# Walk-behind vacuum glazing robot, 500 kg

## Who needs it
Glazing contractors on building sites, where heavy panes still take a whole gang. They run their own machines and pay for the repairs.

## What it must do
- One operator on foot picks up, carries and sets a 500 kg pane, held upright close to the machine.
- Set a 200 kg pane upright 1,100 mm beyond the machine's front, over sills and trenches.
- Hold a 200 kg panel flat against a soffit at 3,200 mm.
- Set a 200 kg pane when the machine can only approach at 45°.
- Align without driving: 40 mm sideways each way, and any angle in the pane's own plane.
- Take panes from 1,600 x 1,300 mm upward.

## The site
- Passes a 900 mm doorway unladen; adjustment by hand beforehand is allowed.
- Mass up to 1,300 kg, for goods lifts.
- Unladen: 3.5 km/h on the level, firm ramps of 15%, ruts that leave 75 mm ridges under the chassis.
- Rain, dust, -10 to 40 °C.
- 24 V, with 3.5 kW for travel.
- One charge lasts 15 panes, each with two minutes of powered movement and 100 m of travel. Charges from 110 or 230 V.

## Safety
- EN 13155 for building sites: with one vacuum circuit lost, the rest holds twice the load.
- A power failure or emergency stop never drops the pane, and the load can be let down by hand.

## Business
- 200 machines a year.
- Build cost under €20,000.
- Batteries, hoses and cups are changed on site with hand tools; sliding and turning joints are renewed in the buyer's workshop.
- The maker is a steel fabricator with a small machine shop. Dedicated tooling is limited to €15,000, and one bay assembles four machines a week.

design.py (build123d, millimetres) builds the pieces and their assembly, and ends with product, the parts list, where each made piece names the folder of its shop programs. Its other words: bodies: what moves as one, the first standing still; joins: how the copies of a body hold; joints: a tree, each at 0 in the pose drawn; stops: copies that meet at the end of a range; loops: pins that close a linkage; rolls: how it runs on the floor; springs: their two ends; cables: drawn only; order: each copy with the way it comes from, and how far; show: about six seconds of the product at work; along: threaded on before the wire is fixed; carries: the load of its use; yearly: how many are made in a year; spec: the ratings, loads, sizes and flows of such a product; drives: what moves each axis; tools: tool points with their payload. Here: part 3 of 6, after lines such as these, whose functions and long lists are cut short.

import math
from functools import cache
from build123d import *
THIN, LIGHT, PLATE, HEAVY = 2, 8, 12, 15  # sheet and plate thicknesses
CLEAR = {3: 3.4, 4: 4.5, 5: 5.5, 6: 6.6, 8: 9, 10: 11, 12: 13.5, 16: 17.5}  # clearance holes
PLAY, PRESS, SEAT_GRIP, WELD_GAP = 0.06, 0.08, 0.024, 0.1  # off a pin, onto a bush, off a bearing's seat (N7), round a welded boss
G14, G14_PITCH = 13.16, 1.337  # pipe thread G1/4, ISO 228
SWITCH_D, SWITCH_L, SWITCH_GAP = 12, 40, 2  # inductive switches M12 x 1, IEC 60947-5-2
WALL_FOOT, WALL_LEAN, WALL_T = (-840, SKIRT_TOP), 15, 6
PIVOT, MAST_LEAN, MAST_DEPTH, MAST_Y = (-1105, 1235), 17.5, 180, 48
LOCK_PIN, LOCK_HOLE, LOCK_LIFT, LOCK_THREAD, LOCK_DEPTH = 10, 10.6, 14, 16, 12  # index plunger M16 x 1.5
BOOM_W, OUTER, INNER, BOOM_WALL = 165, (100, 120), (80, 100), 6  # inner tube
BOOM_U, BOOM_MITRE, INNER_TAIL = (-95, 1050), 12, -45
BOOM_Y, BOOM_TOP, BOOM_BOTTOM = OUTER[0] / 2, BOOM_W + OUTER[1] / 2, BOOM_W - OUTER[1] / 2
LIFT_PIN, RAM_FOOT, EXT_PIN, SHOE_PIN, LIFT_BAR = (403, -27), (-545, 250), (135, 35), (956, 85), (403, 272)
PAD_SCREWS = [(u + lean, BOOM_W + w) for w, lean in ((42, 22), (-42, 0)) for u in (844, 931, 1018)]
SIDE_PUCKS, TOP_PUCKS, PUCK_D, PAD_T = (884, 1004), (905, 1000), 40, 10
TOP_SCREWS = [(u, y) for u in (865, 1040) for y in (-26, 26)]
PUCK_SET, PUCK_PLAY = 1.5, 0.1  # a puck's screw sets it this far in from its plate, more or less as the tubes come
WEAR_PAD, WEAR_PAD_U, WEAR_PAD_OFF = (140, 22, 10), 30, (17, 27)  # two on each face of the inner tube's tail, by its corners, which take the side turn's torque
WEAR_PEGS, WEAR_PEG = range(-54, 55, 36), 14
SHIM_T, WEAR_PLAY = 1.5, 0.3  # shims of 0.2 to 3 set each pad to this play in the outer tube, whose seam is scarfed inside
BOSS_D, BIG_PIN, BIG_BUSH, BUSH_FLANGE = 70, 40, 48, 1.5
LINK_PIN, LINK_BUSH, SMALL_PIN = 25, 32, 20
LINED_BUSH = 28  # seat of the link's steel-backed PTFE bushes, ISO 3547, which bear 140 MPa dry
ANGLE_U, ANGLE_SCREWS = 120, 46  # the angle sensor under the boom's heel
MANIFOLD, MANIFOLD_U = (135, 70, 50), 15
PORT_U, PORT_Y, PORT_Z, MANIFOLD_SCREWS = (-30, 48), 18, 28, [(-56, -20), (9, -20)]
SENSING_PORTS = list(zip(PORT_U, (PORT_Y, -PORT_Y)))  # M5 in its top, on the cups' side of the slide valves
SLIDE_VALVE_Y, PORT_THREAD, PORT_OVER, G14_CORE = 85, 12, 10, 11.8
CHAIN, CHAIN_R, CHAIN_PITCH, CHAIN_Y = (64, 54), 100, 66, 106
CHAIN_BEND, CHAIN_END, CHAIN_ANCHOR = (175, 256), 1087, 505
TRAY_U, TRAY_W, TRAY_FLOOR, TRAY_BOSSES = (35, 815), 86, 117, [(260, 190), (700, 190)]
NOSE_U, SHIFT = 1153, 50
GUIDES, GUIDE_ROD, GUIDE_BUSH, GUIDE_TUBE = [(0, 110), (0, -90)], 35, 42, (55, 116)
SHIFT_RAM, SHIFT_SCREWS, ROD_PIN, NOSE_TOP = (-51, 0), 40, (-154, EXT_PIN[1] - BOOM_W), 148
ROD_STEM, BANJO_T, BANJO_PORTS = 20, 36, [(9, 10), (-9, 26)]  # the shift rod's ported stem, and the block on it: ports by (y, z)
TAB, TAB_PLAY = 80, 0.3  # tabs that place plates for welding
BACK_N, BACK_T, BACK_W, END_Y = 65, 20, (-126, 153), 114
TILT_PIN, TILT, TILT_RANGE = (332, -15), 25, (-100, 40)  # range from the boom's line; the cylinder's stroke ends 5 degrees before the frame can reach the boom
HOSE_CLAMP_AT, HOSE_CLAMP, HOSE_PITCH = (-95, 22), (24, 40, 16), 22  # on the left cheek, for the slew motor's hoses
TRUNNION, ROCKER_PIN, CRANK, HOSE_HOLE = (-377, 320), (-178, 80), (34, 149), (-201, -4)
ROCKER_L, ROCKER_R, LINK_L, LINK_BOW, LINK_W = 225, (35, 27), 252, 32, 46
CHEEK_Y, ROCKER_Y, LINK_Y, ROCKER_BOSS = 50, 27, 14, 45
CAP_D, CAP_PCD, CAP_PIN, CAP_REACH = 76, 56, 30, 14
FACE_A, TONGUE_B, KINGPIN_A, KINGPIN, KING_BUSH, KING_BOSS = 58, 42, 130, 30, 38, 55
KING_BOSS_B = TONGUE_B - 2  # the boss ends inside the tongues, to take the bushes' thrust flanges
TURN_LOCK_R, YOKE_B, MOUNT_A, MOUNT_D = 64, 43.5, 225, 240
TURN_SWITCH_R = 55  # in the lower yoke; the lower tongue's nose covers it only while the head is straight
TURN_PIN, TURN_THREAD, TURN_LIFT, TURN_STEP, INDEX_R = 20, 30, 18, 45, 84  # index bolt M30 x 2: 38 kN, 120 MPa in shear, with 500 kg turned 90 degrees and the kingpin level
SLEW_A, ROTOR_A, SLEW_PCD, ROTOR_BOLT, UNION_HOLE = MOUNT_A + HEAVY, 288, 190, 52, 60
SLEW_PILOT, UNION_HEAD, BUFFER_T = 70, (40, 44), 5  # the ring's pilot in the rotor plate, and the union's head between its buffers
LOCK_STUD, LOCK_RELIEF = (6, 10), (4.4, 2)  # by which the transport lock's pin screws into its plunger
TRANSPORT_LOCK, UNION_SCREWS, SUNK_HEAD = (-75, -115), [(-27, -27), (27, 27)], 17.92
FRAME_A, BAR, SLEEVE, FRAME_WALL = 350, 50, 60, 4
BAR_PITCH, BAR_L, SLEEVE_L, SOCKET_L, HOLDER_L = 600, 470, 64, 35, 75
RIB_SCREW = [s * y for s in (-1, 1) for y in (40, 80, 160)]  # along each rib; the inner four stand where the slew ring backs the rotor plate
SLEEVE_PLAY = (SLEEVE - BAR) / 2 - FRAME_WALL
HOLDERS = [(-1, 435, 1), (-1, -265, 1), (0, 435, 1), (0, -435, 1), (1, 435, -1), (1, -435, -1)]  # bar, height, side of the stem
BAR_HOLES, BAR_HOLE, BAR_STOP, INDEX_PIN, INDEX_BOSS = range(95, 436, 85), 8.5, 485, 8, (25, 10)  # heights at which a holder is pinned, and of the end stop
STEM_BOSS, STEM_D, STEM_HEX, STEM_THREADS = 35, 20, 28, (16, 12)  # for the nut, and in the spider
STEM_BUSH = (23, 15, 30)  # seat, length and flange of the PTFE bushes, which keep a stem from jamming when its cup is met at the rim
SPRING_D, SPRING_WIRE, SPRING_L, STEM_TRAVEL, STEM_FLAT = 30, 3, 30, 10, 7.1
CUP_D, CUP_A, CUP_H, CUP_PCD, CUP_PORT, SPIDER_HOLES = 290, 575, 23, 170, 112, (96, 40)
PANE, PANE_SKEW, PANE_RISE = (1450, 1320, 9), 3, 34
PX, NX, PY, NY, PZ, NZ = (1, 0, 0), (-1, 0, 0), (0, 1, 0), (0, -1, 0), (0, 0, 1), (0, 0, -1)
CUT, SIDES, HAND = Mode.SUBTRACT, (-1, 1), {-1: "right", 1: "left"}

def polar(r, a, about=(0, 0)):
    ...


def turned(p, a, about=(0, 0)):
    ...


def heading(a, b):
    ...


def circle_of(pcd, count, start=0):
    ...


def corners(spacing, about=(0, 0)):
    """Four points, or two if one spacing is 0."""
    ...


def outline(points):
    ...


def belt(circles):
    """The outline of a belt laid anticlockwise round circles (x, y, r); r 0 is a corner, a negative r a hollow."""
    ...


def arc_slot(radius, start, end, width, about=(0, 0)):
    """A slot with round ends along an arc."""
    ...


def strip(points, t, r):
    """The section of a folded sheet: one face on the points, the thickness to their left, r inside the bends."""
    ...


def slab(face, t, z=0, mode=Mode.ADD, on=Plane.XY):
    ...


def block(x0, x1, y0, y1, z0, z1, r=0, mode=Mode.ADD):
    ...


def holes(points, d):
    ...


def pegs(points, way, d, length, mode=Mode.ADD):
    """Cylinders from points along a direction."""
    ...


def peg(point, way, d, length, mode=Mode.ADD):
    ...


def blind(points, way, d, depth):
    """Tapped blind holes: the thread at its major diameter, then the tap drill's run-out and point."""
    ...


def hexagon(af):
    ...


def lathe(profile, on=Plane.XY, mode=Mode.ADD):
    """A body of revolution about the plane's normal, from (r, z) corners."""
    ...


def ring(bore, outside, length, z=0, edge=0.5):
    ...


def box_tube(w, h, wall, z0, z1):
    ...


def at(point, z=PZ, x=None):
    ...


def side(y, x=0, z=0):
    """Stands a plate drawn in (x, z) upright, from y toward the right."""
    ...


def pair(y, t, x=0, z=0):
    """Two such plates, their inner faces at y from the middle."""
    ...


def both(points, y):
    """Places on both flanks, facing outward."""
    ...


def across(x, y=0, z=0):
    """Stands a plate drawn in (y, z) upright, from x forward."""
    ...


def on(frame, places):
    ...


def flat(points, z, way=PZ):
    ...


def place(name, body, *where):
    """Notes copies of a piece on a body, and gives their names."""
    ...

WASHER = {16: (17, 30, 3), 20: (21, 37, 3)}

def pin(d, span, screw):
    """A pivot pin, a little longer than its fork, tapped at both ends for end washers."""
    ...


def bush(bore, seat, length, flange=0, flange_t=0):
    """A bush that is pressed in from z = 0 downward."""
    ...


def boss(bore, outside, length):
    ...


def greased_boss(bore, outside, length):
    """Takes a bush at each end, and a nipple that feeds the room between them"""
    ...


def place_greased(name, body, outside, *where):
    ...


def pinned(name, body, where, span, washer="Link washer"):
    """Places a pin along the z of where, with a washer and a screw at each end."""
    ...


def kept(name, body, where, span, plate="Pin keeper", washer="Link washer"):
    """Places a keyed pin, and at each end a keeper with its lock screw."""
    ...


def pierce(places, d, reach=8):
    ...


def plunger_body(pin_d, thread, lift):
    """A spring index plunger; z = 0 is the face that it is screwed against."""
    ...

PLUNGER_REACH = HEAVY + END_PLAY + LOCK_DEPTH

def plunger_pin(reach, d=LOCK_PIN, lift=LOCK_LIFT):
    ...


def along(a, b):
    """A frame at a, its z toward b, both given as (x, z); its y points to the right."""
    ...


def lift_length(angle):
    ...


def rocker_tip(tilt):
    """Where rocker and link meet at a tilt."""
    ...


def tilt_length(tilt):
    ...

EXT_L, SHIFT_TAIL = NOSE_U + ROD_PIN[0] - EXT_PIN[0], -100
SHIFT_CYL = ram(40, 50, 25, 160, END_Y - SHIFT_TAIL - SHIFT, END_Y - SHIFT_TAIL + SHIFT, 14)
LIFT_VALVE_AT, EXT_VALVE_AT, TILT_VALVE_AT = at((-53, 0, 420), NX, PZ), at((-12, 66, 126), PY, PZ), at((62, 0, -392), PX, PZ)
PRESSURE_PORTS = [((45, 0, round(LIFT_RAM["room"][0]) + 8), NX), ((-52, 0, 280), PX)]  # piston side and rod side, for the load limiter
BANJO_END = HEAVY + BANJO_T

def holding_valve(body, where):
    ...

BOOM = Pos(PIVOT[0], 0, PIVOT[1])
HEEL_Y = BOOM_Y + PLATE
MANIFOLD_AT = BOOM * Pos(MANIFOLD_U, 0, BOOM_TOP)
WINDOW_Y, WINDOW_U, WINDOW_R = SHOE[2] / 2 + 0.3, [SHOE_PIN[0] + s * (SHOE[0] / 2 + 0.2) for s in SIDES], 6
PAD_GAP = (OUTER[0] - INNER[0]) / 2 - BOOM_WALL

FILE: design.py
@cache
def make_chain_tray():
    with BuildPart() as piece:
        slab(strip([(HEEL_Y, TRAY_FLOOR + 88), (HEEL_Y, TRAY_FLOOR), (HEEL_Y + TRAY_W, TRAY_FLOOR), (HEEL_Y + TRAY_W, TRAY_FLOOR + 56)], THIN, THIN), TRAY_U[1] - TRAY_U[0], TRAY_U[0], on=Plane.YZ)
        pierce([at((u, HEEL_Y, w), PY) for u, w in TRAY_BOSSES], CLEAR[8])
        pierce(flat(ANCHOR_SCREWS, TRAY_FLOOR), CLEAR[6])
    return piece.part


ANCHOR_SCREWS, CHAIN_SCREWS = corners((0, 36), (CHAIN_ANCHOR - 20, CHAIN_Y)), corners((0, 36), (CHAIN_END - 25, CHAIN_Y))
CHAIN_TOP = CHAIN_BEND[1] + CHAIN_R
CHAIN_PINS = [(u, CHAIN_TOP) for u in range(CHAIN_END - 84, CHAIN_BEND[0], -CHAIN_PITCH)] + [polar(CHAIN_R, a, CHAIN_BEND) for a in (106, 144, 182, 220)]


@cache
def make_drag_chain():
    """Upper run and bend, which go with the nose; the links are drawn as one band"""
    def band(h, width, mode):
        (u, w), r = CHAIN_BEND, CHAIN_R
        edges = [Edge.make_line((CHAIN_END, w + r + h), (u, w + r + h)), Edge.make_three_point_arc((u, w + r + h), (u - r - h, w), (u, w - r - h)), Edge.make_line((u, w - r - h), (u, w - r + h)),
                 Edge.make_three_point_arc((u, w - r + h), (u - r + h, w), (u, w + r - h)), Edge.make_line((u, w + r - h), (CHAIN_END, w + r - h)), Edge.make_line((CHAIN_END, w + r - h), (CHAIN_END, w + r + h))]
        slab(Face(Wire(edges)), width, -CHAIN_Y - width / 2, mode, Plane.XZ)
    h, half = CHAIN[1] / 2, CHAIN[0] / 2
    with BuildPart() as piece:
        band(h, CHAIN[0], Mode.ADD)
        band(h - 5, CHAIN[0] - 14, CUT)
        add([Solid.make_box(34, CHAIN[0] - 14, 60, Plane((u - 50, CHAIN_Y - half + 7, w - 30))) for u, w in CHAIN_PINS[:12]], mode=CUT)  # between the cross bars
        add([Solid.make_box(6, 70, 9, Plane((u - 36, CHAIN_Y - 35, w - h))) for u, w in CHAIN_PINS[:13]], mode=CUT)  # link joints
        block(CHAIN_END - 50, CHAIN_END, CHAIN_Y - half, CHAIN_Y + half, BOOM_W + NOSE_TOP + LIGHT, CHAIN_TOP - h)  # end bracket
        pegs([(*p, BOOM_W + NOSE_TOP) for p in CHAIN_SCREWS], PZ, 6, 19, CUT)
        for s in SIDES:
            pegs([(u, CHAIN_Y + s * half, w) for u, w in CHAIN_PINS], (0, -s, 0), 18, 4, CUT)
    return piece.part


@cache
def make_chain_anchor():
    """The lower run, which lies in the tray."""
    floor, half = TRAY_FLOOR + THIN, CHAIN[0] / 2 + 1
    with BuildPart() as piece:
        block(CHAIN_BEND[0] - 20, CHAIN_ANCHOR, CHAIN_Y - half - 3, CHAIN_Y + half + 3, floor, floor + 52)
        block(CHAIN_BEND[0] - 20, CHAIN_ANCHOR, CHAIN_Y - half, CHAIN_Y + half, CHAIN_BEND[1] - CHAIN_R - CHAIN[1] / 2 - 0.5, floor + 52, mode=CUT)
        holes(ANCHOR_SCREWS, 6)
    return piece.part


@cache
def make_chain_pin():
    with BuildPart() as piece:
        lathe([(0, -4), (9, -4), (9, 0.5, -0.5), (0, 0.5)])
    return piece.part


@cache
def make_vacuum_manifold():
    """Each circuit comes in at the side, leaves at the front, and is sensed from above."""
    length, width, height = MANIFOLD
    with BuildPart() as piece:
        block(-length / 2, length / 2, -width / 2, width / 2, 0, height)
        for u, y in SENSING_PORTS:
            peg((u, y, height), NZ, 5, 6, CUT)
            peg((u, y, height), NZ, 4.2, height - PORT_Z, CUT)
            peg((u, -width / 2, PORT_Z), PY, G14, PORT_THREAD, CUT)
            peg((u, -width / 2, PORT_Z), PY, G14_CORE, width / 2 + y + PORT_OVER, CUT)
            peg((length / 2, y, PORT_Z), NX, G14, PORT_THREAD, CUT)
            peg((length / 2, y, PORT_Z), NX, G14_CORE, length if y > 0 else length / 2 - u + PORT_OVER, CUT)
        peg((-length / 2, PORT_Y, PORT_Z), PX, G14, PORT_THREAD, CUT)
        holes(MANIFOLD_SCREWS, CLEAR[5])
    return piece.part


def g14_stub(length=9):
    lathe([(0, 0), (G14 / 2, 0), (G14 / 2, -length, -0.8), (0, -length)])


@cache
def make_brass_elbow():
    reach = SLIDE_VALVE_Y - MANIFOLD[1] / 2
    with BuildPart() as piece:
        g14_stub()
        slab(hexagon(19), 8)
        peg((0, 0, 8), PZ, 16, reach - 8)
        block(-11, 11, -16, 11, reach - 11, reach + 11, 4)
        slab(hexagon(20), 22, 16, on=Plane((0, 0, reach), z_dir=NY))
        peg((0, -38, reach), NY, G14, 9)
    return piece.part


@cache
def make_slide_valve():
    with BuildPart() as piece:
        slab(hexagon(22), 10, -10)
        lathe([(0, -10), (15, -10, -1.5), (15, -84, -1.5), (10, -84), (10, -94), (0, -94)])
        peg((0, 0, 0), NZ, G14, 12, CUT)
        peg((0, 0, -94), PZ, G14, 12, CUT)
    return piece.part


@cache
def make_hose_coupling():
    with BuildPart() as piece:
        g14_stub()
        lathe([(0, 0), (11, 0, -1), (11, 20, -1), (7, 20), (7, 38, -1), (0, 38)])
    return piece.part


@cache
def make_tube_fitting():
    with BuildPart() as piece:
        g14_stub(7)
        slab(hexagon(17), 6)
        lathe([(0, 6), (7, 6), (7, 18, -1), (0, 18)])
    return piece.part


@cache
def make_vacuum_filter():
    with BuildPart() as piece:
        g14_stub()
        lathe([(0, 0), (9, 0), (9, 14), (16, 14, -2), (16, 92, -2), (8, 92), (8, 112, -1), (0, 112)])
    return piece.part


@cache
def make_filter_bowl():
    with BuildPart() as piece:
        lathe([(0, 16), (16, 16), (16, 46, 4), (0, 46)])
    return piece.part


@cache
def make_vacuum_gauge():
    with BuildPart() as piece:
        g14_stub()
        slab(hexagon(17), 14)
        lathe([(0, 14), (20, 14, 4), (20, 40, -1), (17, 40), (17, 38), (0, 38)])
    return piece.part


@cache
def make_sensing_elbow():
    with BuildPart() as piece:
        lathe([(0, -4), (2.5, -4, -0.3), (2.5, 0), (4, 0), (4, 14, 1), (0, 14)])
        slab(hexagon(9), 4)
        peg((0, 0, 9), NX, 9, 16)
    return piece.part


@cache
def make_angle_sensor():
    """Tells the load limiter the boom's slope"""
    with BuildPart() as piece:
        block(-30, 30, -18, 18, 0, 4, 5)
        block(-17, 17, -18, 18, 4, 20, 3)
        peg((0, -18, 11), NY, 12, 10)
        holes(corners((ANGLE_SCREWS, 0)), CLEAR[5])
    return piece.part


@cache
def make_pressure_sensor():
    """One on each side of the piston tells the load limiter the lift cylinder's force"""
    with BuildPart() as piece:
        g14_stub()
        slab(hexagon(22), 10)
        lathe([(0, 10), (10, 10), (10, 36, -2), (6, 36), (6, 46), (0, 46)])
    return piece.part


place("Outer boom", "boom", BOOM * across(0, 0, BOOM_W))
place("Boom cap", "boom", BOOM * across(BOOM_U[0] - WALL_T, 0, BOOM_W))
place("Heel plate", "boom", *on(BOOM, pair(BOOM_Y, PLATE)))
place("Heel ring", "boom", *on(BOOM, pair(HEEL_Y, LIGHT)))
kept("Boom pin", "boom", BOOM * side(0), 2 * (HEEL_Y + LIGHT), "Keeper plate", "Guide washer")
place("Lift lug", "boom", *on(BOOM, pair(BOOM_Y, PLATE, *LIFT_PIN)))
place("Lifting bar", "boom", BOOM * side(0, *LIFT_BAR))
place("Shoe lug", "boom", *on(BOOM, pair(WINDOW_Y, PLATE, *SHOE_PIN)))
place("Boom shoe", "boom", BOOM * side(0, *SHOE_PIN))
pinned("Shoe pin", "boom", BOOM * side(0, *SHOE_PIN), 2 * (WINDOW_Y + PLATE), "Small washer")
PUCKS = on(BOOM, both([(u, BOOM_W) for u in SIDE_PUCKS], BOOM_Y) + flat([(u, 0) for u in TOP_PUCKS], BOOM_TOP))
place("Wear puck", "boom", *(p * Pos(0, 0, -PUCK_SET) for p in PUCKS))
place("Side pad plate", "boom", *on(BOOM, pair(BOOM_Y, PAD_T, 0, BOOM_W)))
place("Top pad plate", "boom", BOOM * Pos(0, 0, BOOM_TOP))
place("Pad plate screw", "boom", *on(BOOM, both(PAD_SCREWS, BOOM_Y + PAD_T) + flat(TOP_SCREWS, BOOM_TOP + PAD_T)))
place("Puck screw", "boom", *(p * Pos(0, 0, 20 - PUCK_SET) for p in PUCKS))
place("Puck nut", "boom", *(p * Pos(0, 0, PAD_T) for p in PUCKS))  # locks the screw once the puck is set
place("Tray boss", "boom", *(BOOM * side(BOOM_Y + PLATE / 2, *p) for p in TRAY_BOSSES))
place("Chain tray", "boom", BOOM)
place("Tray screw", "boom", *(BOOM * at((u, HEEL_Y + THIN, w), PY) for u, w in TRAY_BOSSES))
place("Chain anchor", "boom", BOOM)
place("Anchor screw", "boom", *on(BOOM, flat(ANCHOR_SCREWS, TRAY_FLOOR, NZ)))
place("Drag chain", "nose", BOOM)
place("Chain pin", "nose", *on(BOOM * Pos(0, CHAIN_Y, 0), both(CHAIN_PINS, CHAIN[0] / 2)))
place("Chain screw", "nose", *on(BOOM, flat(CHAIN_SCREWS, BOOM_W + NOSE_TOP, NZ)))
place("Vacuum manifold", "boom", MANIFOLD_AT)
place("Manifold screw", "boom", *on(MANIFOLD_AT, flat(MANIFOLD_SCREWS, MANIFOLD[2])))
SLIDE_VALVES = [MANIFOLD_AT * Pos(u, -SLIDE_VALVE_Y, PORT_Z - 38) for u in PORT_U]
FILTERS = [MANIFOLD_AT * at((MANIFOLD[0] / 2, y, PORT_Z), PX, PZ) for y in (PORT_Y, -PORT_Y)]
place("Brass elbow", "boom", *(MANIFOLD_AT * side(-MANIFOLD[1] / 2, u, PORT_Z) for u in PORT_U))
place("Slide valve", "boom", *SLIDE_VALVES)
place("Hose coupling", "boom", *(p * at((0, 0, -94), NZ) for p in SLIDE_VALVES))
place("Vacuum filter", "boom", *FILTERS)
place("Filter bowl", "boom", *(p * at((0, 0, 58), PX) for p in FILTERS))
SENSING = on(MANIFOLD_AT, flat(SENSING_PORTS, MANIFOLD[2]))
place("Sensing elbow", "boom", *SENSING)
ANGLE_SENSOR = BOOM * at((ANGLE_U, 0, BOOM_BOTTOM), NZ, PX)
place("Angle sensor", "boom", ANGLE_SENSOR)
place("Angle sensor screw", "boom", *on(ANGLE_SENSOR, flat(corners((ANGLE_SCREWS, 0)), 4)))
place("Vacuum gauge", "boom", MANIFOLD_AT * at((-MANIFOLD[0] / 2, PORT_Y, PORT_Z), NX))
LIFT_TOP = turned(LIFT_PIN, 0, PIVOT)
LIFT_FRAME, EXT_FRAME = along(RAM_FOOT, LIFT_TOP) * Rot(0, 0, 180), BOOM * along(EXT_PIN, (NOSE_U, EXT_PIN[1]))
place("Lift barrel", "lift barrel", LIFT_FRAME)
holding_valve("lift barrel", LIFT_FRAME * LIFT_VALVE_AT)
PRESSURE_SENSORS = [LIFT_FRAME * at(port, -Vector(way)) for port, way in PRESSURE_PORTS]
place("Pressure sensor", "lift barrel", *PRESSURE_SENSORS)
place("Lift rod", "lift rod", LIFT_FRAME * Pos(0, 0, lift_length(0)))
kept("Foot pin", "chassis", side(0, *RAM_FOOT), 2 * (MAST_Y + PLATE))
kept("Lift pin", "boom", BOOM * side(0, *LIFT_PIN) * Rot(0, 0, -90), 2 * HEEL_Y)
place("Extension barrel", "boom", EXT_FRAME)
holding_valve("boom", EXT_FRAME * EXT_VALVE_AT)
place("Extension rod", "nose", EXT_FRAME * Pos(0, 0, EXT_L))
pinned("Extension pin", "boom", BOOM * side(0, *EXT_PIN), 2 * HEEL_Y, "Small washer")

# ---------------------------------------------------------------- inner boom, nose and carriage
NOSE = BOOM * Pos(NOSE_U, 0, BOOM_W)
NOSE_Y, CARRIAGE_Y = INNER[0] / 2 + PLATE, END_Y + HEAVY

WEAR_PADS = [at((WEAR_PAD_U - NOSE_U, y, z), way, PX) for s in SIDES for k in SIDES
             for y, z, way in ((k * WEAR_PAD_OFF[0], s * INNER[1] / 2, (0, 0, s)), (s * INNER[0] / 2, k * WEAR_PAD_OFF[1], (0, s, 0)))]


@cache
def make_inner_boom():
    """Along z from the guide rods; x is across the machine and y is up."""
    with BuildPart() as piece:
        box_tube(*INNER, BOOM_WALL, INNER_TAIL - NOSE_U, 45)
        pierce([across(0).inverse() * pad * Pos(x, 0, 0) for pad in WEAR_PADS for x in WEAR_PEGS], WEAR_PEG)
        peg((-INNER[0], 0, SHIFT_RAM[0]), PX, SHIFT_CYL["outside"] + 2, 2 * INNER[0], CUT)
    return piece.part


@cache
def make_wear_pad():
    """z = 0 is the inner tube's face"""
    (length, width, height), r, top = WEAR_PAD, (WEAR_PEG + PRESS) / 2, PAD_GAP - WEAR_PLAY
    with BuildPart() as piece:
        block(-length / 2, length / 2, -width / 2, width / 2, SHIM_T, top, 4)
        for x in WEAR_PEGS:
            lathe([(0, top - height), (r, top - height, -0.8), (r, SHIM_T), (0, SHIM_T)], Plane((x, 0, 0)))
    return piece.part


@cache
def make_pad_shim():
    length, width, _ = WEAR_PAD
    with BuildPart() as piece:
        block(-length / 2, length / 2, -width / 2, width / 2, 0, SHIM_T, 4)
        holes([(x, 0) for x in WEAR_PEGS], WEAR_PEG + 0.5)
    return piece.part


@cache
def make_nose_plate():
    x, z = ROD_PIN
    with BuildPart() as piece:
        slab(outline([(-148, NOSE_TOP), (-146, 124, 6), (-86, 116, 20), (-77, 76, 30), (-112, z + 26, 14), (x - 26, z + 26, 25), (x - 26, z - 26, 25), (28, z - 26, 20), (52, z + 4, 20), (52, NOSE_TOP, 10)]), PLATE)
        holes(GUIDES, GUIDE_TUBE[0] + WELD_GAP)
        holes([SHIFT_RAM], SHIFT_CYL["outside"] + 0.6)
        holes(corners((0, 2 * SHIFT_SCREWS), SHIFT_RAM), 10)
        holes([ROD_PIN], SMALL_PIN)
    return piece.part


@cache
def make_guide_tube():
    return greased_boss(GUIDE_BUSH, *GUIDE_TUBE)


@cache
def make_guide_bush():
    return bush(GUIDE_ROD, GUIDE_BUSH, 40)


@cache
def make_chain_bracket():
    with BuildPart() as piece:
        slab(outline([(-148, -NOSE_Y), (-62, -NOSE_Y), (-62, CHAIN_Y + 34, 6), (-120, CHAIN_Y + 34, 6), (-148, NOSE_Y)]), LIGHT)
        holes([(u - NOSE_U, y) for u, y in CHAIN_SCREWS], CLEAR[6])
    return piece.part


@cache
def make_rod_pin():
    return pin(SMALL_PIN, 2 * NOSE_Y, 8)


@cache
def make_back_plate():
    with BuildPart() as piece:
        block(-CARRIAGE_Y, CARRIAGE_Y, *BACK_W, 0, BACK_T, 3)
        block(-43, 43, 110, 170, 0, BACK_T, 10, CUT)  # room for the rocker
        for s in SIDES:
            block(*sorted((s * END_Y, s * 2 * END_Y)), -(TAB + TAB_PLAY) / 2, (TAB + TAB_PLAY) / 2, 0, BACK_T, mode=CUT)
    return piece.part


def end_plate(middle):
    (_, top), (_, low) = GUIDES
    with BuildPart() as piece:
        slab(outline([(BACK_N, top + 36), (-36, top + 36, 30), (-36, 52, 8), *middle, (-36, -48, 8), (-36, low - 36, 30), (BACK_N, low - 36)]), HEAVY)
        block(BACK_N, BACK_N + BACK_T, -TAB / 2, TAB / 2, 0, HEAVY)
        holes(GUIDES, GUIDE_ROD)
        if middle[0][0] < SHIFT_RAM[0]:
            holes([SHIFT_RAM], ROD_STEM + 0.5)
    return piece.part


@cache
def make_right_end_plate():
    return end_plate([(-8, 40, 10), (-8, -40, 10)])


@cache
def make_left_end_plate():
    return end_plate([(-76, 18, 14), (-76, -18, 14)])


@cache
def make_guide_rod():
    return pin(GUIDE_ROD, 2 * CARRIAGE_Y, 10)


TILT_AT = NOSE * Pos(TILT_PIN[0], 0, TILT_PIN[1])
CHEEK_OUT, CAP_SCREWS = CHEEK_Y + PLATE, circle_of(CAP_PCD, 4, 45)


@cache
def make_cheek():
    back, top = BACK_N + BACK_T - TILT_PIN[0], BACK_W[1] - TILT_PIN[1]
    with BuildPart() as piece:
        slab(belt([(back, -108, 0), (-60, -215, -156), (0, 0, 66), (*TRUNNION, 42), (-420, 120, -132), (-290, top, 0), (back, top, 0)]), PLATE)
        holes([(0, 0)], BIG_PIN)
        holes([ROCKER_PIN], LINK_PIN)
        holes([TRUNNION], CAP_PIN)
        holes([HOSE_HOLE], 64)
        holes([turned(p, 0, TRUNNION) for p in CAP_SCREWS], 6)
    return piece.part


@cache
def make_left_cheek():
    with BuildPart() as piece:
        add(make_cheek())
        holes([HOSE_CLAMP_AT], 6)
    return piece.part


@cache
def make_hose_clamp():
    length, width, height = HOSE_CLAMP
    with BuildPart() as piece:
        block(-length / 2, length / 2, -width / 2, width / 2, 0, height, 3)
        pegs([(-length, s * HOSE_PITCH / 2, height / 2) for s in SIDES], PX, 10, 2 * length, CUT)
        holes([(0, 0)], CLEAR[6])
    return piece.part


@cache
def make_cheek_gusset():
    with BuildPart() as piece:
        slab(outline([(0, 0), (62, 0), (62, 10), (10, 62), (0, 62)]), LIGHT)
    return piece.part


@cache
def make_trunnion_cap():
    r = (CAP_PIN - PLAY) / 2
    with BuildPart() as piece:
        lathe([(0, -PLATE - CAP_REACH), (r, -PLATE - CAP_REACH, -1), (r, 0), (CAP_D / 2, 0), (CAP_D / 2, LIGHT, -1), (0, LIGHT)])
        holes(CAP_SCREWS, CLEAR[6])
        peg((0, 0, LIGHT), NZ, 6, 7, CUT)
        holes([(0, 0)], 5)  # grease way
    return piece.part


@cache
def make_grease_nipple():
    with BuildPart() as piece:
        lathe([(0, -5), (3, -5), (3, 0), (2.5, 0), (2.5, 7), (3.3, 9), (2, 12), (0, 12)])
        slab(hexagon(9), 4)
    return piece.part


place("Inner boom", "nose", NOSE * across(0))
place("Pad shim", "nose", *on(NOSE, WEAR_PADS))
place("Wear pad", "nose", *on(NOSE, WEAR_PADS))
place("Nose plate", "nose", *on(NOSE, pair(INNER[0] / 2, PLATE)))
place_greased("Guide tube", "nose", GUIDE_TUBE[0], *(NOSE * side(0, *p) * Rot(0, 0, a) for p, a in zip(GUIDES, (90, -90))))
place("Guide bush", "nose", *on(NOSE, both(GUIDES, GUIDE_TUBE[1] / 2)))
place("Chain bracket", "nose", NOSE * Pos(0, 0, NOSE_TOP))
pinned("Rod pin", "nose", NOSE * side(0, *ROD_PIN), 2 * NOSE_Y, "Small washer")
place("Shift barrel", "nose", NOSE * at((SHIFT_RAM[0], SHIFT_TAIL, SHIFT_RAM[1]), PY, PX))
place("Shift flange screw", "nose", *(NOSE * side(-NOSE_Y - 10, *p) for p in corners((0, 2 * SHIFT_SCREWS), SHIFT_RAM)))
SHIFT_END = NOSE * at((SHIFT_RAM[0], END_Y, SHIFT_RAM[1]), PY, PX)
place("Shift rod", "carriage", SHIFT_END)
place("Port block", "carriage", SHIFT_END * Pos(0, 0, HEAVY))
place("Rod nut", "carriage", SHIFT_END * Pos(0, 0, BANJO_END))
place("Back plate", "carriage", NOSE * across(BACK_N))
place("Right end plate", "carriage", NOSE * side(-END_Y))
place("Left end plate", "carriage", NOSE * side(CARRIAGE_Y))
for p in GUIDES:
    pinned("Guide rod", "carriage", NOSE * side(0, *p), 2 * CARRIAGE_Y, "Guide washer")
for name, p in zip(("Cheek", "Left cheek"), pair(CHEEK_Y, PLATE)):
    place(name, "carriage", TILT_AT * p)
CLAMP = TILT_AT * both([HOSE_CLAMP_AT], CHEEK_OUT)[1]
place("Hose clamp", "carriage", CLAMP)
place("Hose clamp screw", "carriage", CLAMP * Pos(0, 0, HOSE_CLAMP[2]))
place("Cheek gusset", "carriage", *(NOSE * at((BACK_N + BACK_T, s * CHEEK_OUT, w - s * LIGHT / 2), (0, 0, s), PX) for s in SIDES for w in (128, -98)))
CAPS = on(TILT_AT, both([TRUNNION], CHEEK_OUT))
place("Trunnion cap", "carriage", *CAPS)
place("Cap screw", "carriage", *(p for cap in CAPS for p in on(cap, flat(CAP_SCREWS, LIGHT))))
place("Grease nipple", "carriage", *(cap * Pos(0, 0, LIGHT) for cap in CAPS))


# ---------------------------------------------------------------- tilt linkage
HEAD = TILT_AT * Rot(0, -TILT, 0)  # x along the pane's normal
TIP, CRANK_AT = rocker_tip(TILT), turned(CRANK, TILT)
ROCKER = TILT_AT * Pos(ROCKER_PIN[0], 0, ROCKER_PIN[1]) * Rot(0, -heading(ROCKER_PIN, TIP), 0)
LINK = TILT_AT * Pos(TIP[0], 0, TIP[1]) * Rot(0, -heading(TIP, CRANK_AT), 0)
TILT_FRAME = TILT_AT * along(TRUNNION, TIP)
ROCKER_OUT = ROCKER_Y + PLATE


@cache
def make_rocker_plate():
    with BuildPart() as piece:
        slab(belt([(0, 0, ROCKER_R[0]), (ROCKER_L, 0, ROCKER_R[1])]), PLATE)
        holes([(0, 0)], ROCKER_BOSS + WELD_GAP)
        holes([(ROCKER_L, 0)], LINK_PIN)
    return piece.part


@cache
def make_rocker_boss():
    return greased_boss(LINK_BUSH, ROCKER_BOSS, 2 * MAST_Y)


@cache
def make_rocker_bush():
    return bush(LINK_PIN, LINK_BUSH, 30, 42, BUSH_FLANGE)


@cache
def make_curved_link():
    radius = (LINK_L ** 2 / 4 + LINK_BOW ** 2) / (2 * LINK_BOW)
    sweep_ = math.degrees(math.asin(LINK_L / 2 / radius))
    with BuildPart() as piece:
        slab(arc_slot(radius, 90 - sweep_, 90 + sweep_, LINK_W + 6, (LINK_L / 2, LINK_BOW - radius)), PLATE)
        holes([(0, 0), (LINK_L, 0)], LINED_BUSH)
        holes([(LINK_L / 2, LINK_BOW)], 12.4)
    return piece.part


@cache
def make_link_spacer():
    with BuildPart() as piece:
        lathe([(0, -LINK_Y - 8), (6, -LINK_Y - 8, -1), (6, -LINK_Y), (11, -LINK_Y), (11, LINK_Y), (6, LINK_Y), (6, LINK_Y + 8, -1), (0, LINK_Y + 8)])
    return piece.part


@cache
def make_link_bush():
    return bush(LINK_PIN, LINED_BUSH, PLATE)


@cache
def make_link_pin():
    return pin(LINK_PIN, 2 * ROCKER_OUT, 10)


@cache
def make_tilt_pin():
    return pin(BIG_PIN, 2 * CHEEK_OUT, 10)


@cache
def make_carrier_side():
    with BuildPart() as piece:
        slab(belt([(0, 0, 55), (FACE_A, -TONGUE_B, 0), (FACE_A, TONGUE_B, 0), (FACE_A + PLATE, TONGUE_B, 0), (FACE_A + PLATE, 70, 0), (*CRANK, 28)]), PLATE)
        holes([(0, 0)], BOSS_D + WELD_GAP)
        holes([CRANK], LINK_PIN)
    return piece.part


@cache
def make_carrier_face():
    with BuildPart() as piece:
        block(-ROCKER_OUT - 6, ROCKER_OUT + 6, -TONGUE_B, TONGUE_B, 0, PLATE)
    return piece.part


@cache
def make_index_tongue():
    """Drawn about the kingpin, with the side turn's lock holes."""
    root = FACE_A + PLATE - KINGPIN_A
    edge = [(root, ROCKER_OUT, 0), (-34, ROCKER_OUT, 0), (-34, 80, 0)]
    with BuildPart() as piece:
        slab(belt([*((x, -y, r) for x, y, r in edge), (0, 0, INDEX_R), *edge[::-1]]), HEAVY)
        holes([(0, 0)], KING_BOSS + WELD_GAP)
        holes([polar(TURN_LOCK_R, a) for a in range(-90, 91, TURN_STEP)], TURN_PIN + 0.5)
    return piece.part


@cache
def make_lower_tongue():
    root = FACE_A + PLATE - KINGPIN_A
    with BuildPart() as piece:
        slab(belt([(root, -ROCKER_OUT, 0), (0, 0, ROCKER_OUT), (root, ROCKER_OUT, 0)]), PLATE)
        block(0, TURN_SWITCH_R + 9, -9, 9, 0, PLATE, 4)  # nose for the turn switch
        holes([(0, 0)], KING_BOSS + WELD_GAP)
    return piece.part


@cache
def make_kingpin_boss():
    return greased_boss(KING_BUSH, KING_BOSS, 2 * KING_BOSS_B)


@cache
def make_kingpin_bush():
    return bush(KINGPIN, KING_BUSH, 28, 52, 3)


@cache
def make_kingpin():
    return pin(KINGPIN, 2 * (YOKE_B + HEAVY), 10)


def yoke_plate(r, thread):
    reach = MOUNT_A - KINGPIN_A
    with BuildPart() as piece:
        slab(belt([(0, 0, 38), (reach, -56, 0), (reach, 56, 0)]), HEAVY)
        block(reach, reach + HEAVY - 4, -TAB / 4, TAB / 4, 0, HEAVY)
        holes([(0, 0)], KINGPIN)
        holes([(r, 0)], thread)
    return piece.part


@cache
def make_upper_yoke():
    return yoke_plate(TURN_LOCK_R, TURN_THREAD)


@cache
def make_lower_yoke():
    return yoke_plate(TURN_SWITCH_R, SWITCH_D)


@cache
def make_yoke_gusset():
    with BuildPart() as piece:
        slab(belt([(0, 0, 0), (0, 52, 0), (-8, 52, 0), (-96, 86, -82), (-76, 5, 0), (-76, 0, 0)]), LIGHT)
    return piece.part


SLEW_SCREWS, ROTOR_SCREWS = circle_of(SLEW_PCD, 8), corners((2 * ROTOR_BOLT, 2 * ROTOR_BOLT))
RIB_Y, RIB_A = BAR / 2, ROTOR_A + PLATE
RIB_SCREWS = [(s * (RIB_Y + HEAVY / 2), y) for s in SIDES for y in RIB_SCREW]


@cache
def make_slew_mount():
    with BuildPart() as piece:
        slab(belt([(0, 0, MOUNT_D / 2), (*TRANSPORT_LOCK, 20)]), HEAVY)
        holes([(0, 0)], UNION_HOLE)
        for s in SIDES:
            block(-(TAB / 2 + TAB_PLAY) / 2, (TAB / 2 + TAB_PLAY) / 2, *sorted((s * YOKE_B, s * (YOKE_B + HEAVY + TAB_PLAY))), 0, HEAVY, mode=CUT)
        holes(SLEW_SCREWS, CLEAR[10])
        holes(UNION_SCREWS, 6)
        holes([TRANSPORT_LOCK], LOCK_THREAD)
    return piece.part


@cache
def make_turn_plunger_body():
    return plunger_body(TURN_PIN, TURN_THREAD, TURN_LIFT)


@cache
def make_turn_plunger():
    """It has no rest position: let go, it drops into the next hole."""
    return plunger_pin(YOKE_B + 2 * HEAVY - TONGUE_B, TURN_PIN, TURN_LIFT)


@cache
def make_transport_plunger():
    with BuildPart() as piece:
        add(plunger_pin(PLUNGER_REACH))
        blind([(0, 0, -PLUNGER_REACH)], PZ, LOCK_STUD[0], LOCK_STUD[1] + 2)
    return piece.part


LOCK_PIN_L = ROTOR_A - MOUNT_A + LOCK_DEPTH - PLUNGER_REACH


@cache
def make_lock_pin():
    """Screws into the transport plunger, and lengthens it to the rotor plate"""
    r, (stud, length), (relief, width) = LOCK_PIN / 2, LOCK_STUD, LOCK_RELIEF
    with BuildPart() as piece:
        lathe([(0, -LOCK_PIN_L), (r, -LOCK_PIN_L, -1.5), (r, 0, -0.3), (relief / 2, 0), (relief / 2, width), (stud / 2, width), (stud / 2, length, -0.6), (0, length)])
        peg((0, -LOCK_PIN, -LOCK_PIN), PY, 3, 2 * LOCK_PIN, CUT)  # for a tommy bar
    return piece.part


@cache
def make_lock_sleeve():
    """Guides the transport lock's pin up to the rotor plate."""
    with BuildPart() as piece:
        ring(LOCK_HOLE, 28, ROTOR_A - SLEW_A - 2, edge=0.8)
    return piece.part


WORM = (98, 15)  # above the axis, and ahead of the mounting face


@cache
def make_slew_housing():
    with BuildPart() as piece:
        lathe([(0, 0), (107, 0), (107, 14, -2), (103, 14), (103, 28), (107, 28), (107, 40, -2), (0, 40)])
        block(-66, 112, WORM[0] - 22, WORM[0] + 26, 0, 40, 10)
        holes([(0, 0)], 168.2)
        pegs([(*p, 0) for p in SLEW_SCREWS], PZ, 10, 22, CUT)
    return piece.part


@cache
def make_slew_ring():
    top, pilot = ROTOR_A - SLEW_A, SLEW_PILOT / 2 - 0.2
    with BuildPart() as piece:
        lathe([(UNION_HOLE / 2, 2), (84, 2), (84, 40.3), (92, 40.3), (92, top, -1), (pilot, top), (pilot, top + 4, -1), (UNION_HOLE / 2, top + 4)])
        pegs([(*p, top) for p in ROTOR_SCREWS], NZ, 12, 24, CUT)
    return piece.part


@cache
def make_slew_motor():
    with BuildPart() as piece:
        lathe([(0, 0), (31, 0, -2), (31, 40), (28, 42), (28, 70), (31, 72), (31, 108, -3), (0, 108)])
    return piece.part


UNION_L, UNION_OUTLET = 34, 13  # the middle of the rotor's head, above the rotor plate


@cache
def make_union_stator():
    with BuildPart() as piece:
        lathe([(0, -UNION_L), (25, -UNION_L, -2), (25, -6), (18.05, -6), (18.05, -26), (0, -26)])
        slab(belt([(*UNION_SCREWS[0], 8), (0, 0, 34), (*UNION_SCREWS[1], 8), (0, 0, 34)]), 6, -6)
        peg((0, 0, -7), PZ, 36.1, 8, CUT)
        peg((0, 0, -13), PZ, 40.1, 3.1, CUT)
        pegs([(-20, y, -20) for y in (-10, 10)], NX, 15, 32)
        pegs([(*p, 0) for p in UNION_SCREWS], NZ, CLEAR[6], 6, CUT)
    return piece.part


@cache
def make_union_rotor():
    """Its head has the two outlets, and floats between the frame's ribs, which take it round as a fork."""
    head, (x, y) = RIB_A + UNION_OUTLET - 10 - MOUNT_A, UNION_HEAD
    with BuildPart() as piece:
        peg((0, 0, -25.9), PZ, 36, head + 25.9)
        peg((0, 0, -12.95), PZ, 40, 3)  # retaining ring
        block(-x / 2, x / 2, -y / 2, y / 2, head, head + 20, 4)
    return piece.part


@cache
def make_union_buffer():
    with BuildPart() as piece:
        lathe([(0, -10), (3 + PRESS / 2, -10, -1), (3 + PRESS / 2, 0), (8, 0), (8, BUFFER_T, 3), (0, BUFFER_T)])
    return piece.part


@cache
def make_rotor_plate():
    with BuildPart() as piece:
        slab(outline([(58, -190, 25), (136, -50, 60), (136, 50, 60), (58, 190, 25), (-58, 190, 25), (-136, 50, 60), (-136, -50, 60), (-58, -190, 25)]), PLATE)
        holes([(0, 0)], SLEW_PILOT)
        holes(ROTOR_SCREWS, CLEAR[12])
        holes([TRANSPORT_LOCK, (-TRANSPORT_LOCK[0], -TRANSPORT_LOCK[1])], LOCK_HOLE)
        with Locations(*(at((*p, 0), NZ) for p in RIB_SCREWS)):
            CounterSinkHole(CLEAR[8] / 2, SUNK_HEAD / 2, counter_sink_angle=90)
    return piece.part


place("Rocker plate", "rocker", *on(ROCKER, pair(ROCKER_Y, PLATE)))
place_greased("Rocker boss", "rocker", ROCKER_BOSS, ROCKER * side(0) * Rot(0, 0, -90))
place("Rocker bush", "rocker", *on(ROCKER, both([(0, 0)], MAST_Y)))
pinned("Fork pin", "carriage", ROCKER * side(0), 2 * CHEEK_OUT)
pinned("Link pin", "rocker", ROCKER * side(0, ROCKER_L), 2 * ROCKER_OUT)
place("Curved link", "link", *on(LINK, pair(LINK_Y, PLATE)))
place("Link spacer", "link", LINK * side(0, LINK_L / 2, LINK_BOW))
place("Link bush", "link", *on(LINK, both([(0, 0), (LINK_L, 0)], LINK_Y + PLATE)))
place("Tilt barrel", "tilt barrel", TILT_FRAME)
holding_valve("tilt barrel", TILT_FRAME * TILT_VALVE_AT)
place("Tilt rod", "tilt rod", TILT_FRAME * Pos(0, 0, tilt_length(TILT)))
pinned("Tilt pin", "carriage", TILT_AT * side(0), 2 * CHEEK_OUT, "Tilt washer")
place("Carrier side", "carrier", *on(HEAD, pair(ROCKER_Y, PLATE)))
place_greased("Pivot boss", "carrier", BOSS_D, HEAD * side(0) * Rot(0, 0, -90))
place("Pivot bush", "carrier", *on(HEAD, both([(0, 0)], MAST_Y)))
pinned("Link pin", "carrier", HEAD * side(0, *CRANK), 2 * ROCKER_OUT)
place("Carrier face", "carrier", HEAD * across(FACE_A))
KING = HEAD * Pos(KINGPIN_A, 0, 0)
place("Index tongue", "carrier", KING * Pos(0, 0, TONGUE_B - HEAVY))
place("Lower tongue", "carrier", KING * Pos(0, 0, -TONGUE_B))
place_greased("Kingpin boss", "carrier", KING_BOSS, KING * Rot(0, 0, 90))
place("Kingpin bush", "carrier", *(KING * at((0, 0, s * KING_BOSS_B), (0, 0, s)) for s in SIDES))
pinned("Kingpin", "yoke", KING, 2 * (YOKE_B + HEAVY))
place("Upper yoke", "yoke", KING * Pos(0, 0, YOKE_B))
place("Lower yoke", "yoke", KING * Pos(0, 0, -YOKE_B - HEAVY))
place("Yoke gusset", "yoke", *(HEAD * at((MOUNT_A, y * 34 + s * LIGHT / 2, s * (YOKE_B + HEAVY)), (0, -s, 0), PX) for s in SIDES for y in SIDES))
TURN_LOCK = KING * Pos(TURN_LOCK_R, 0, YOKE_B + HEAVY)
place("Turn plunger body", "yoke", TURN_LOCK * Rot(0, 0, 30))
place("Turn plunger", "turn lock", TURN_LOCK)
TURN_SWITCH = KING * at((TURN_SWITCH_R, 0, -TONGUE_B - SWITCH_GAP), NZ, PX)
place("Turn switch", "yoke", TURN_SWITCH)
place("Switch nut", "yoke", KING * at((TURN_SWITCH_R, 0, -YOKE_B - HEAVY), NZ, PX))
HUB = HEAD * across(0)  # z along the pane's normal, y up the pane
place("Slew mount", "yoke", HUB * Pos(0, 0, MOUNT_A))
FRAME_LOCK = HUB * at((*TRANSPORT_LOCK, MOUNT_A), NZ, PX)
place("Transport plunger body", "yoke", FRAME_LOCK)
place("Transport plunger", "transport lock", FRAME_LOCK * Pos(0, 0, LOCK_LIFT))  # pulled out, in its rest position
place("Lock pin", "transport lock", FRAME_LOCK * Pos(0, 0, LOCK_LIFT - PLUNGER_REACH))
place("Lock sleeve", "yoke", HUB * Pos(*TRANSPORT_LOCK, SLEW_A))
place("Slew housing", "yoke", HUB * Pos(0, 0, SLEW_A))
place("Slew motor", "yoke", HUB * at((112, WORM[0], SLEW_A + WORM[1]), PX))
place("Slew screw", "yoke", *on(HUB, flat(SLEW_SCREWS, MOUNT_A, NZ)))
place("Union stator", "yoke", HUB * Pos(0, 0, MOUNT_A))
place("Union screw", "yoke", *on(HUB, flat(UNION_SCREWS, MOUNT_A - 6, NZ)))
place("Union rotor", "frame", HUB * Pos(0, 0, MOUNT_A))
place("Slew ring", "frame", HUB * Pos(0, 0, SLEW_A))
place("Rotor plate", "frame", HUB * Pos(0, 0, ROTOR_A))
place("Rotor screw", "frame", *on(HUB, flat(ROTOR_SCREWS, RIB_A)))
place("Rib screw", "frame", *on(HUB, flat(RIB_SCREWS, ROTOR_A, NZ)))

# ---------------------------------------------------------------- cup frame
FRAME = HUB * Pos(0, 0, FRAME_A)  # x along the beam, y along the bars
KNOB_HOLES, KNOB_L, HOLDER_KNOB_L = (375, 465, BAR_PITCH), 70, 20
CUP_BACK = CUP_A - CUP_H
STEM_OFFSET = SLEEVE / 2 + STEM_BOSS / 2
CLAMP_BOSS, DISTRIBUTOR_B, DISTRIBUTOR_SCREWS = (22, 10), 110, corners((0, 56))


@cache
def make_frame_rib():
    """Drawn along the middle bar and away from the rotor plate."""
    high, under = FRAME_A - RIB_A - 4, FRAME_A - RIB_A - BAR / 2
    with BuildPart() as piece:
        slab(outline([(-170, 0), (170, 0), (170, high, -12), (BAR / 2, high), (BAR / 2, under, 4), (-BAR / 2, under, 4), (-BAR / 2, high), (-170, high, -12)]), HEAVY, -HEAVY / 2)
        blind([(x, 0, 0) for x in RIB_SCREW], PY, 8, 17)
        holes([(0, UNION_OUTLET)], 6)
    return piece.part


@cache
def make_main_beam():
    half = BAR_PITCH + SLEEVE_L / 2
    with BuildPart() as piece:
        box_tube(BAR, BAR, FRAME_WALL, -half, half)
        pegs([(0, -BAR, s * z) for s in SIDES for z in range(150, BAR_PITCH - 50, 90)], PY, BAR_HOLE, BAR, CUT)
        pegs([(0, 0, s * z) for s in SIDES for z in KNOB_HOLES], PY, CLEAR[10], BAR, CUT)  # the knob's screw passes one of these, and presses on the far wall
    return piece.part


def bar(start, tapped):
    """Along z from its inner end, which lies at the height start."""
    with BuildPart() as piece:
        box_tube(BAR, BAR, FRAME_WALL, 0, BAR_L)
        pegs([(0, -BAR, z - start) for z in BAR_HOLES], PY, BAR_HOLE, BAR, CUT)
        peg((0, -BAR, BAR_STOP - start), PY, 6, BAR, CUT)
        if tapped:
            pegs([(0, 0, z - start) for z in tapped], PY, 4, BAR, CUT)
    return piece.part


@cache
def make_cup_bar():
    return bar(SLEEVE / 2, [])


@cache
def make_middle_bar():
    return bar(BAR / 2, [DISTRIBUTOR_B + y for _, y in DISTRIBUTOR_SCREWS])


def sleeve(length):
    with BuildPart() as piece:
        box_tube(SLEEVE, SLEEVE, FRAME_WALL, -length / 2, length / 2)
        peg((0, 0, 0), PY, CLEAR[10], SLEEVE, CUT)
    return piece.part


@cache
def make_cross_sleeve():
    return sleeve(SLEEVE_L)


@cache
def make_bar_socket():
    with BuildPart() as piece:
        box_tube(SLEEVE, SLEEVE, FRAME_WALL, -SOCKET_L / 2, SOCKET_L / 2)
    return piece.part


@cache
def make_holder_sleeve():
    """The plunger's hole lies over the bar's middle once the knob has drawn the sleeve aside."""
    with BuildPart() as piece:
        add(sleeve(HOLDER_L))
        peg((0, -SLEEVE_PLAY, 0), PX, LOCK_THREAD + 1, SLEEVE, CUT)
    return piece.part


@cache
def make_index_boss():
    with BuildPart() as piece:
        ring(LOCK_THREAD, *INDEX_BOSS, edge=0.8)
    return piece.part


@cache
def make_holder_plunger_body():
    nose, r = INDEX_BOSS[1] + FRAME_WALL, LOCK_THREAD / 2
    with BuildPart() as piece:
        lathe([(0, -nose), (r, -nose, -1), (r, 0), (7, 0), (7, 16, -1), (0, 16)])
        slab(hexagon(19), 8)
        holes([(0, 0)], INDEX_PIN + PLAY)
    return piece.part


@cache
def make_holder_plunger():
    tip, r = INDEX_BOSS[1] + FRAME_WALL + 8, INDEX_PIN / 2
    with BuildPart() as piece:
        lathe([(0, -tip), (r, -tip, -0.8), (r, 16), (7, 16), (7, 22), (12, 25), (12, 32, 3), (0, 32)])
    return piece.part


@cache
def make_clamp_boss():
    with BuildPart() as piece:
        ring(10, *CLAMP_BOSS, edge=0.8)
    return piece.part


@cache
def make_stem_boss():
    with BuildPart() as piece:
        add(boss(STEM_BUSH[0], STEM_BOSS, SLEEVE - 2 * BUSH_FLANGE))
        peg((0, 0, 0), PX, 6, STEM_BOSS, CUT)
    return piece.part


@cache
def make_stem_bush():
    return bush(STEM_D, *STEM_BUSH, BUSH_FLANGE)


def star_knob(d, length):
    """DIN 6336, M10."""
    r = d / 2
    with BuildPart() as piece:
        lathe([(0, -length), (5, -length, -0.6), (5, 0), (10, 0), (10, 0.48 * r), (r, 0.62 * r, 2), (r, 1.1 * r, 4), (0, 1.17 * r)])
        pegs([(*p, 0) for p in circle_of(1.14 * d, 7)], PZ, 0.31 * d, d, CUT)
    return piece.part


@cache
def make_star_knob():
    return star_knob(58, KNOB_L)


@cache
def make_holder_knob():
    return star_knob(50, HOLDER_KNOB_L)


@cache
def make_beam_plug():
    inside = BAR / 2 - FRAME_WALL
    ribs = inside + PRESS / 2
    with BuildPart() as piece:
        block(-ribs, ribs, -ribs, ribs, -14, 0, FRAME_WALL)
        block(-inside - 1, inside + 1, -inside - 1, inside + 1, 0, 2, FRAME_WALL)
    return piece.part


FLAT_Z = (-5, 5 + STEM_TRAVEL)
STEM_SHOULDER, STEM_FRONT, STEM_TAIL = SLEEVE / 2 + SPRING_L, CUP_BACK - HEAVY - FRAME_A, -SLEEVE / 2 - 27
STEM_RELIEF, STEM_TIP = (9.4, 2.5), STEM_FRONT + HEAVY + 2


@cache
def make_cup_stem():
    r, tail, front, neck = (d / 2 for d in (STEM_D - PLAY, *STEM_THREADS, STEM_RELIEF[0]))
    stop, guide, thread = SLEEVE / 2 + STEM_TRAVEL, SPRING_D / 2 - SPRING_WIRE - 0.25, STEM_FRONT + STEM_RELIEF[1]
    with BuildPart() as piece:
        slab(hexagon(STEM_HEX), STEM_FRONT - STEM_SHOULDER, STEM_SHOULDER)
        lathe([(0, STEM_TAIL), (tail, STEM_TAIL, -1.4), (tail, -SLEEVE / 2), (r, -SLEEVE / 2, -0.4), (r, stop), (guide, stop), (guide, STEM_SHOULDER), (0, STEM_SHOULDER)])
        block(STEM_FLAT, STEM_D, -r, r, *FLAT_Z, mode=CUT)  # the guide screw keeps the stem from turning
        lathe([(0, STEM_FRONT), (neck, STEM_FRONT), (neck, thread), (front, thread), (front, STEM_TIP, -1.2), (0, STEM_TIP)])
    return piece.part


@cache
def make_stem_spring():
    with BuildPart() as piece:
        ring(SPRING_D - 2 * SPRING_WIRE, SPRING_D, SPRING_L, edge=0)
    return piece.part


@cache
def make_cup_spider():
    with BuildPart() as piece:
        slab(belt([(*p, 13) for p in circle_of(CUP_PCD, 4, 45)]), HEAVY)
        holes(circle_of(SPIDER_HOLES[0], 4, 45), SPIDER_HOLES[1])
        holes(circle_of(CUP_PCD, 4, 45), CLEAR[8])
        holes([(0, 0)], STEM_THREADS[1])
    return piece.part


@cache
def make_suction_cup():
    r = CUP_D / 2
    with BuildPart() as piece:
        lathe([(0, 7), (10, 7), (10, 0), (r - 20, 0, 4), (r - 14, 11, 6), (r, CUP_H - 3), (r, CUP_H), (r - 14, CUP_H), (r - 22, CUP_H - 5), (0, CUP_H - 5)])
        pegs([(*p, 0) for p in circle_of(CUP_PCD, 4, 45)], PZ, 8, 13, CUT)
        peg((0, CUP_PORT, 0), PZ, G14, 10, CUT)
        holes([(0, CUP_PORT)], 6)
    return piece.part


@cache
def make_hose_strap():
    with BuildPart() as piece:
        block(-BAR / 2 - 1.5, BAR / 2 + 1.5, -BAR / 2 - 1.5, BAR / 2 + 1.5, -10, 10, 2 * FRAME_WALL + 1.5)
        block(-BAR / 2, BAR / 2, -BAR / 2, BAR / 2, -10, 10, 2 * FRAME_WALL, CUT)
    return piece.part


@cache
def make_distributor():
    """Push-in manifold, one tube in and three out."""
    with BuildPart() as piece:
        block(-11, 11, -45, 45, 0, 18, 4)
        pegs([(-20, 0, 9)], PX, 14, 40)
        pegs([(0, -54, 9)], PY, 14, 108)
        holes(DISTRIBUTOR_SCREWS, CLEAR[4])
    return piece.part


@cache
def make_panel():
    with BuildPart() as piece:
        block(-PANE[0] / 2, PANE[0] / 2, -PANE[1] / 2, PANE[1] / 2, 0, PANE[2])
    return piece.part


def bar_frame(k):
    """An outer bar's sleeve is drawn against the beam by its knob."""
    return FRAME * Pos(k * BAR_PITCH, 0, SLEEVE_PLAY * abs(k))


place("Frame rib", "frame", *(HUB * at((s * (RIB_Y + HEAVY / 2), 0, RIB_A), PX, PY) for s in SIDES))
place("Union buffer", "frame", *(HUB * at((s * RIB_Y, 0, RIB_A + UNION_OUTLET), (-s, 0, 0)) for s in SIDES))
place("Main beam", "frame", FRAME * across(0))
place("Beam plug", "frame", *(FRAME * at((s * (BAR_PITCH + SLEEVE_L / 2), 0, 0), (s, 0, 0), PY) for s in SIDES))
for k in (-1, 0, 1):
    place("Cup bar" if k else "Middle bar", "frame", *(bar_frame(k) * at((0, s * (SLEEVE if k else BAR) / 2, 0), (0, s, 0), (-s, 0, 0)) for s in SIDES))
for s in SIDES:
    place("Cross sleeve", "frame", bar_frame(s) * across(0))
    place("Bar socket", "frame", *(bar_frame(s) * side(y * (SLEEVE + SOCKET_L) / 2, -s * SLEEVE_PLAY) for y in SIDES))  # laid against the bar's outer flank for welding
    place("Sleeve boss", "frame", bar_frame(s) * Pos(0, 0, SLEEVE / 2))
    place("Star knob", "frame", FRAME * Pos(s * BAR_PITCH, 0, FRAME_WALL - BAR / 2 + KNOB_L))
CUPS = []

for n, (k, height, s) in enumerate(HOLDERS, 1):
    holder = bar_frame(k) * Pos(-s * SLEEVE_PLAY, height, 0)
    stem = holder * Pos(s * STEM_OFFSET, 0, -SLEEVE_PLAY * abs(k))
    cup, body = stem * Pos(0, 0, CUP_BACK - FRAME_A) * Rot(0, 0, 0 if height > 0 else 180), f"cup {n}"
    stem *= Rot(0, 0, 90 - 90 * s)
    place("Holder sleeve", "frame", holder * at((0, 0, 0), (0, s, 0), NZ))
    place("Holder boss", "frame", holder * at((-s * SLEEVE / 2, 0, 0), (-s, 0, 0)))
    place("Holder knob", "frame", bar_frame(k) * at((-s * (BAR / 2 + HOLDER_KNOB_L), height, 0), (-s, 0, 0)))
    index = bar_frame(k) * at((0, height, -SLEEVE / 2), NZ, PX)
    place("Index boss", "frame", index)
    for name in ("Holder plunger body", "Holder plunger"):
        place(name, "frame", index * Pos(0, 0, INDEX_BOSS[1]))
    place("Bar stop screw", "frame", bar_frame(k) * at((0, math.copysign(BAR_STOP, height), -BAR / 2), NZ))
    place("Stem boss", "frame", stem)
    place("Stem bush", "frame", *(stem * at((0, 0, end * (SLEEVE / 2 - BUSH_FLANGE)), (0, 0, end)) for end in SIDES))
    place("Cup stem", body, stem)
    place("Stem spring", "frame", stem * Pos(0, 0, SLEEVE / 2))
    place("Stem washer", body, stem * at((0, 0, -SLEEVE / 2), NZ))
    place("Stem nut", body, stem * at((0, 0, -SLEEVE / 2 - WASHER[16][2]), NZ))
    place("Cup spider", body, cup * Pos(0, 0, -HEAVY))
    place("Suction cup", body, cup)
    place("Cup screw", body, *on(cup, flat(circle_of(CUP_PCD, 4, 45), -HEAVY, NZ)))
    place("Cup fitting", body, cup * at((0, CUP_PORT, 0), NZ))
    place("Guide screw", "frame", stem * at((STEM_BOSS / 2, 0, 0), PX))
    CUPS.append(cup)
place("Hose strap", "frame", *(bar_frame(k) * side(y) for k, y in ((-1, 205), (-1, -115), (0, 280), (0, -235), (1, 205), (1, -115))))
DISTRIBUTORS = [FRAME * Pos(0, s * DISTRIBUTOR_B, BAR / 2) for s in (1, -1)]
place("Distributor", "frame", *DISTRIBUTORS)
place("Distributor screw", "frame", *(p for d in DISTRIBUTORS for p in on(d, flat(DISTRIBUTOR_SCREWS, 18))))
place("Panel", "frame", HUB * Pos(0, PANE_RISE, CUP_A) * Rot(0, 0, -PANE_SKEW))
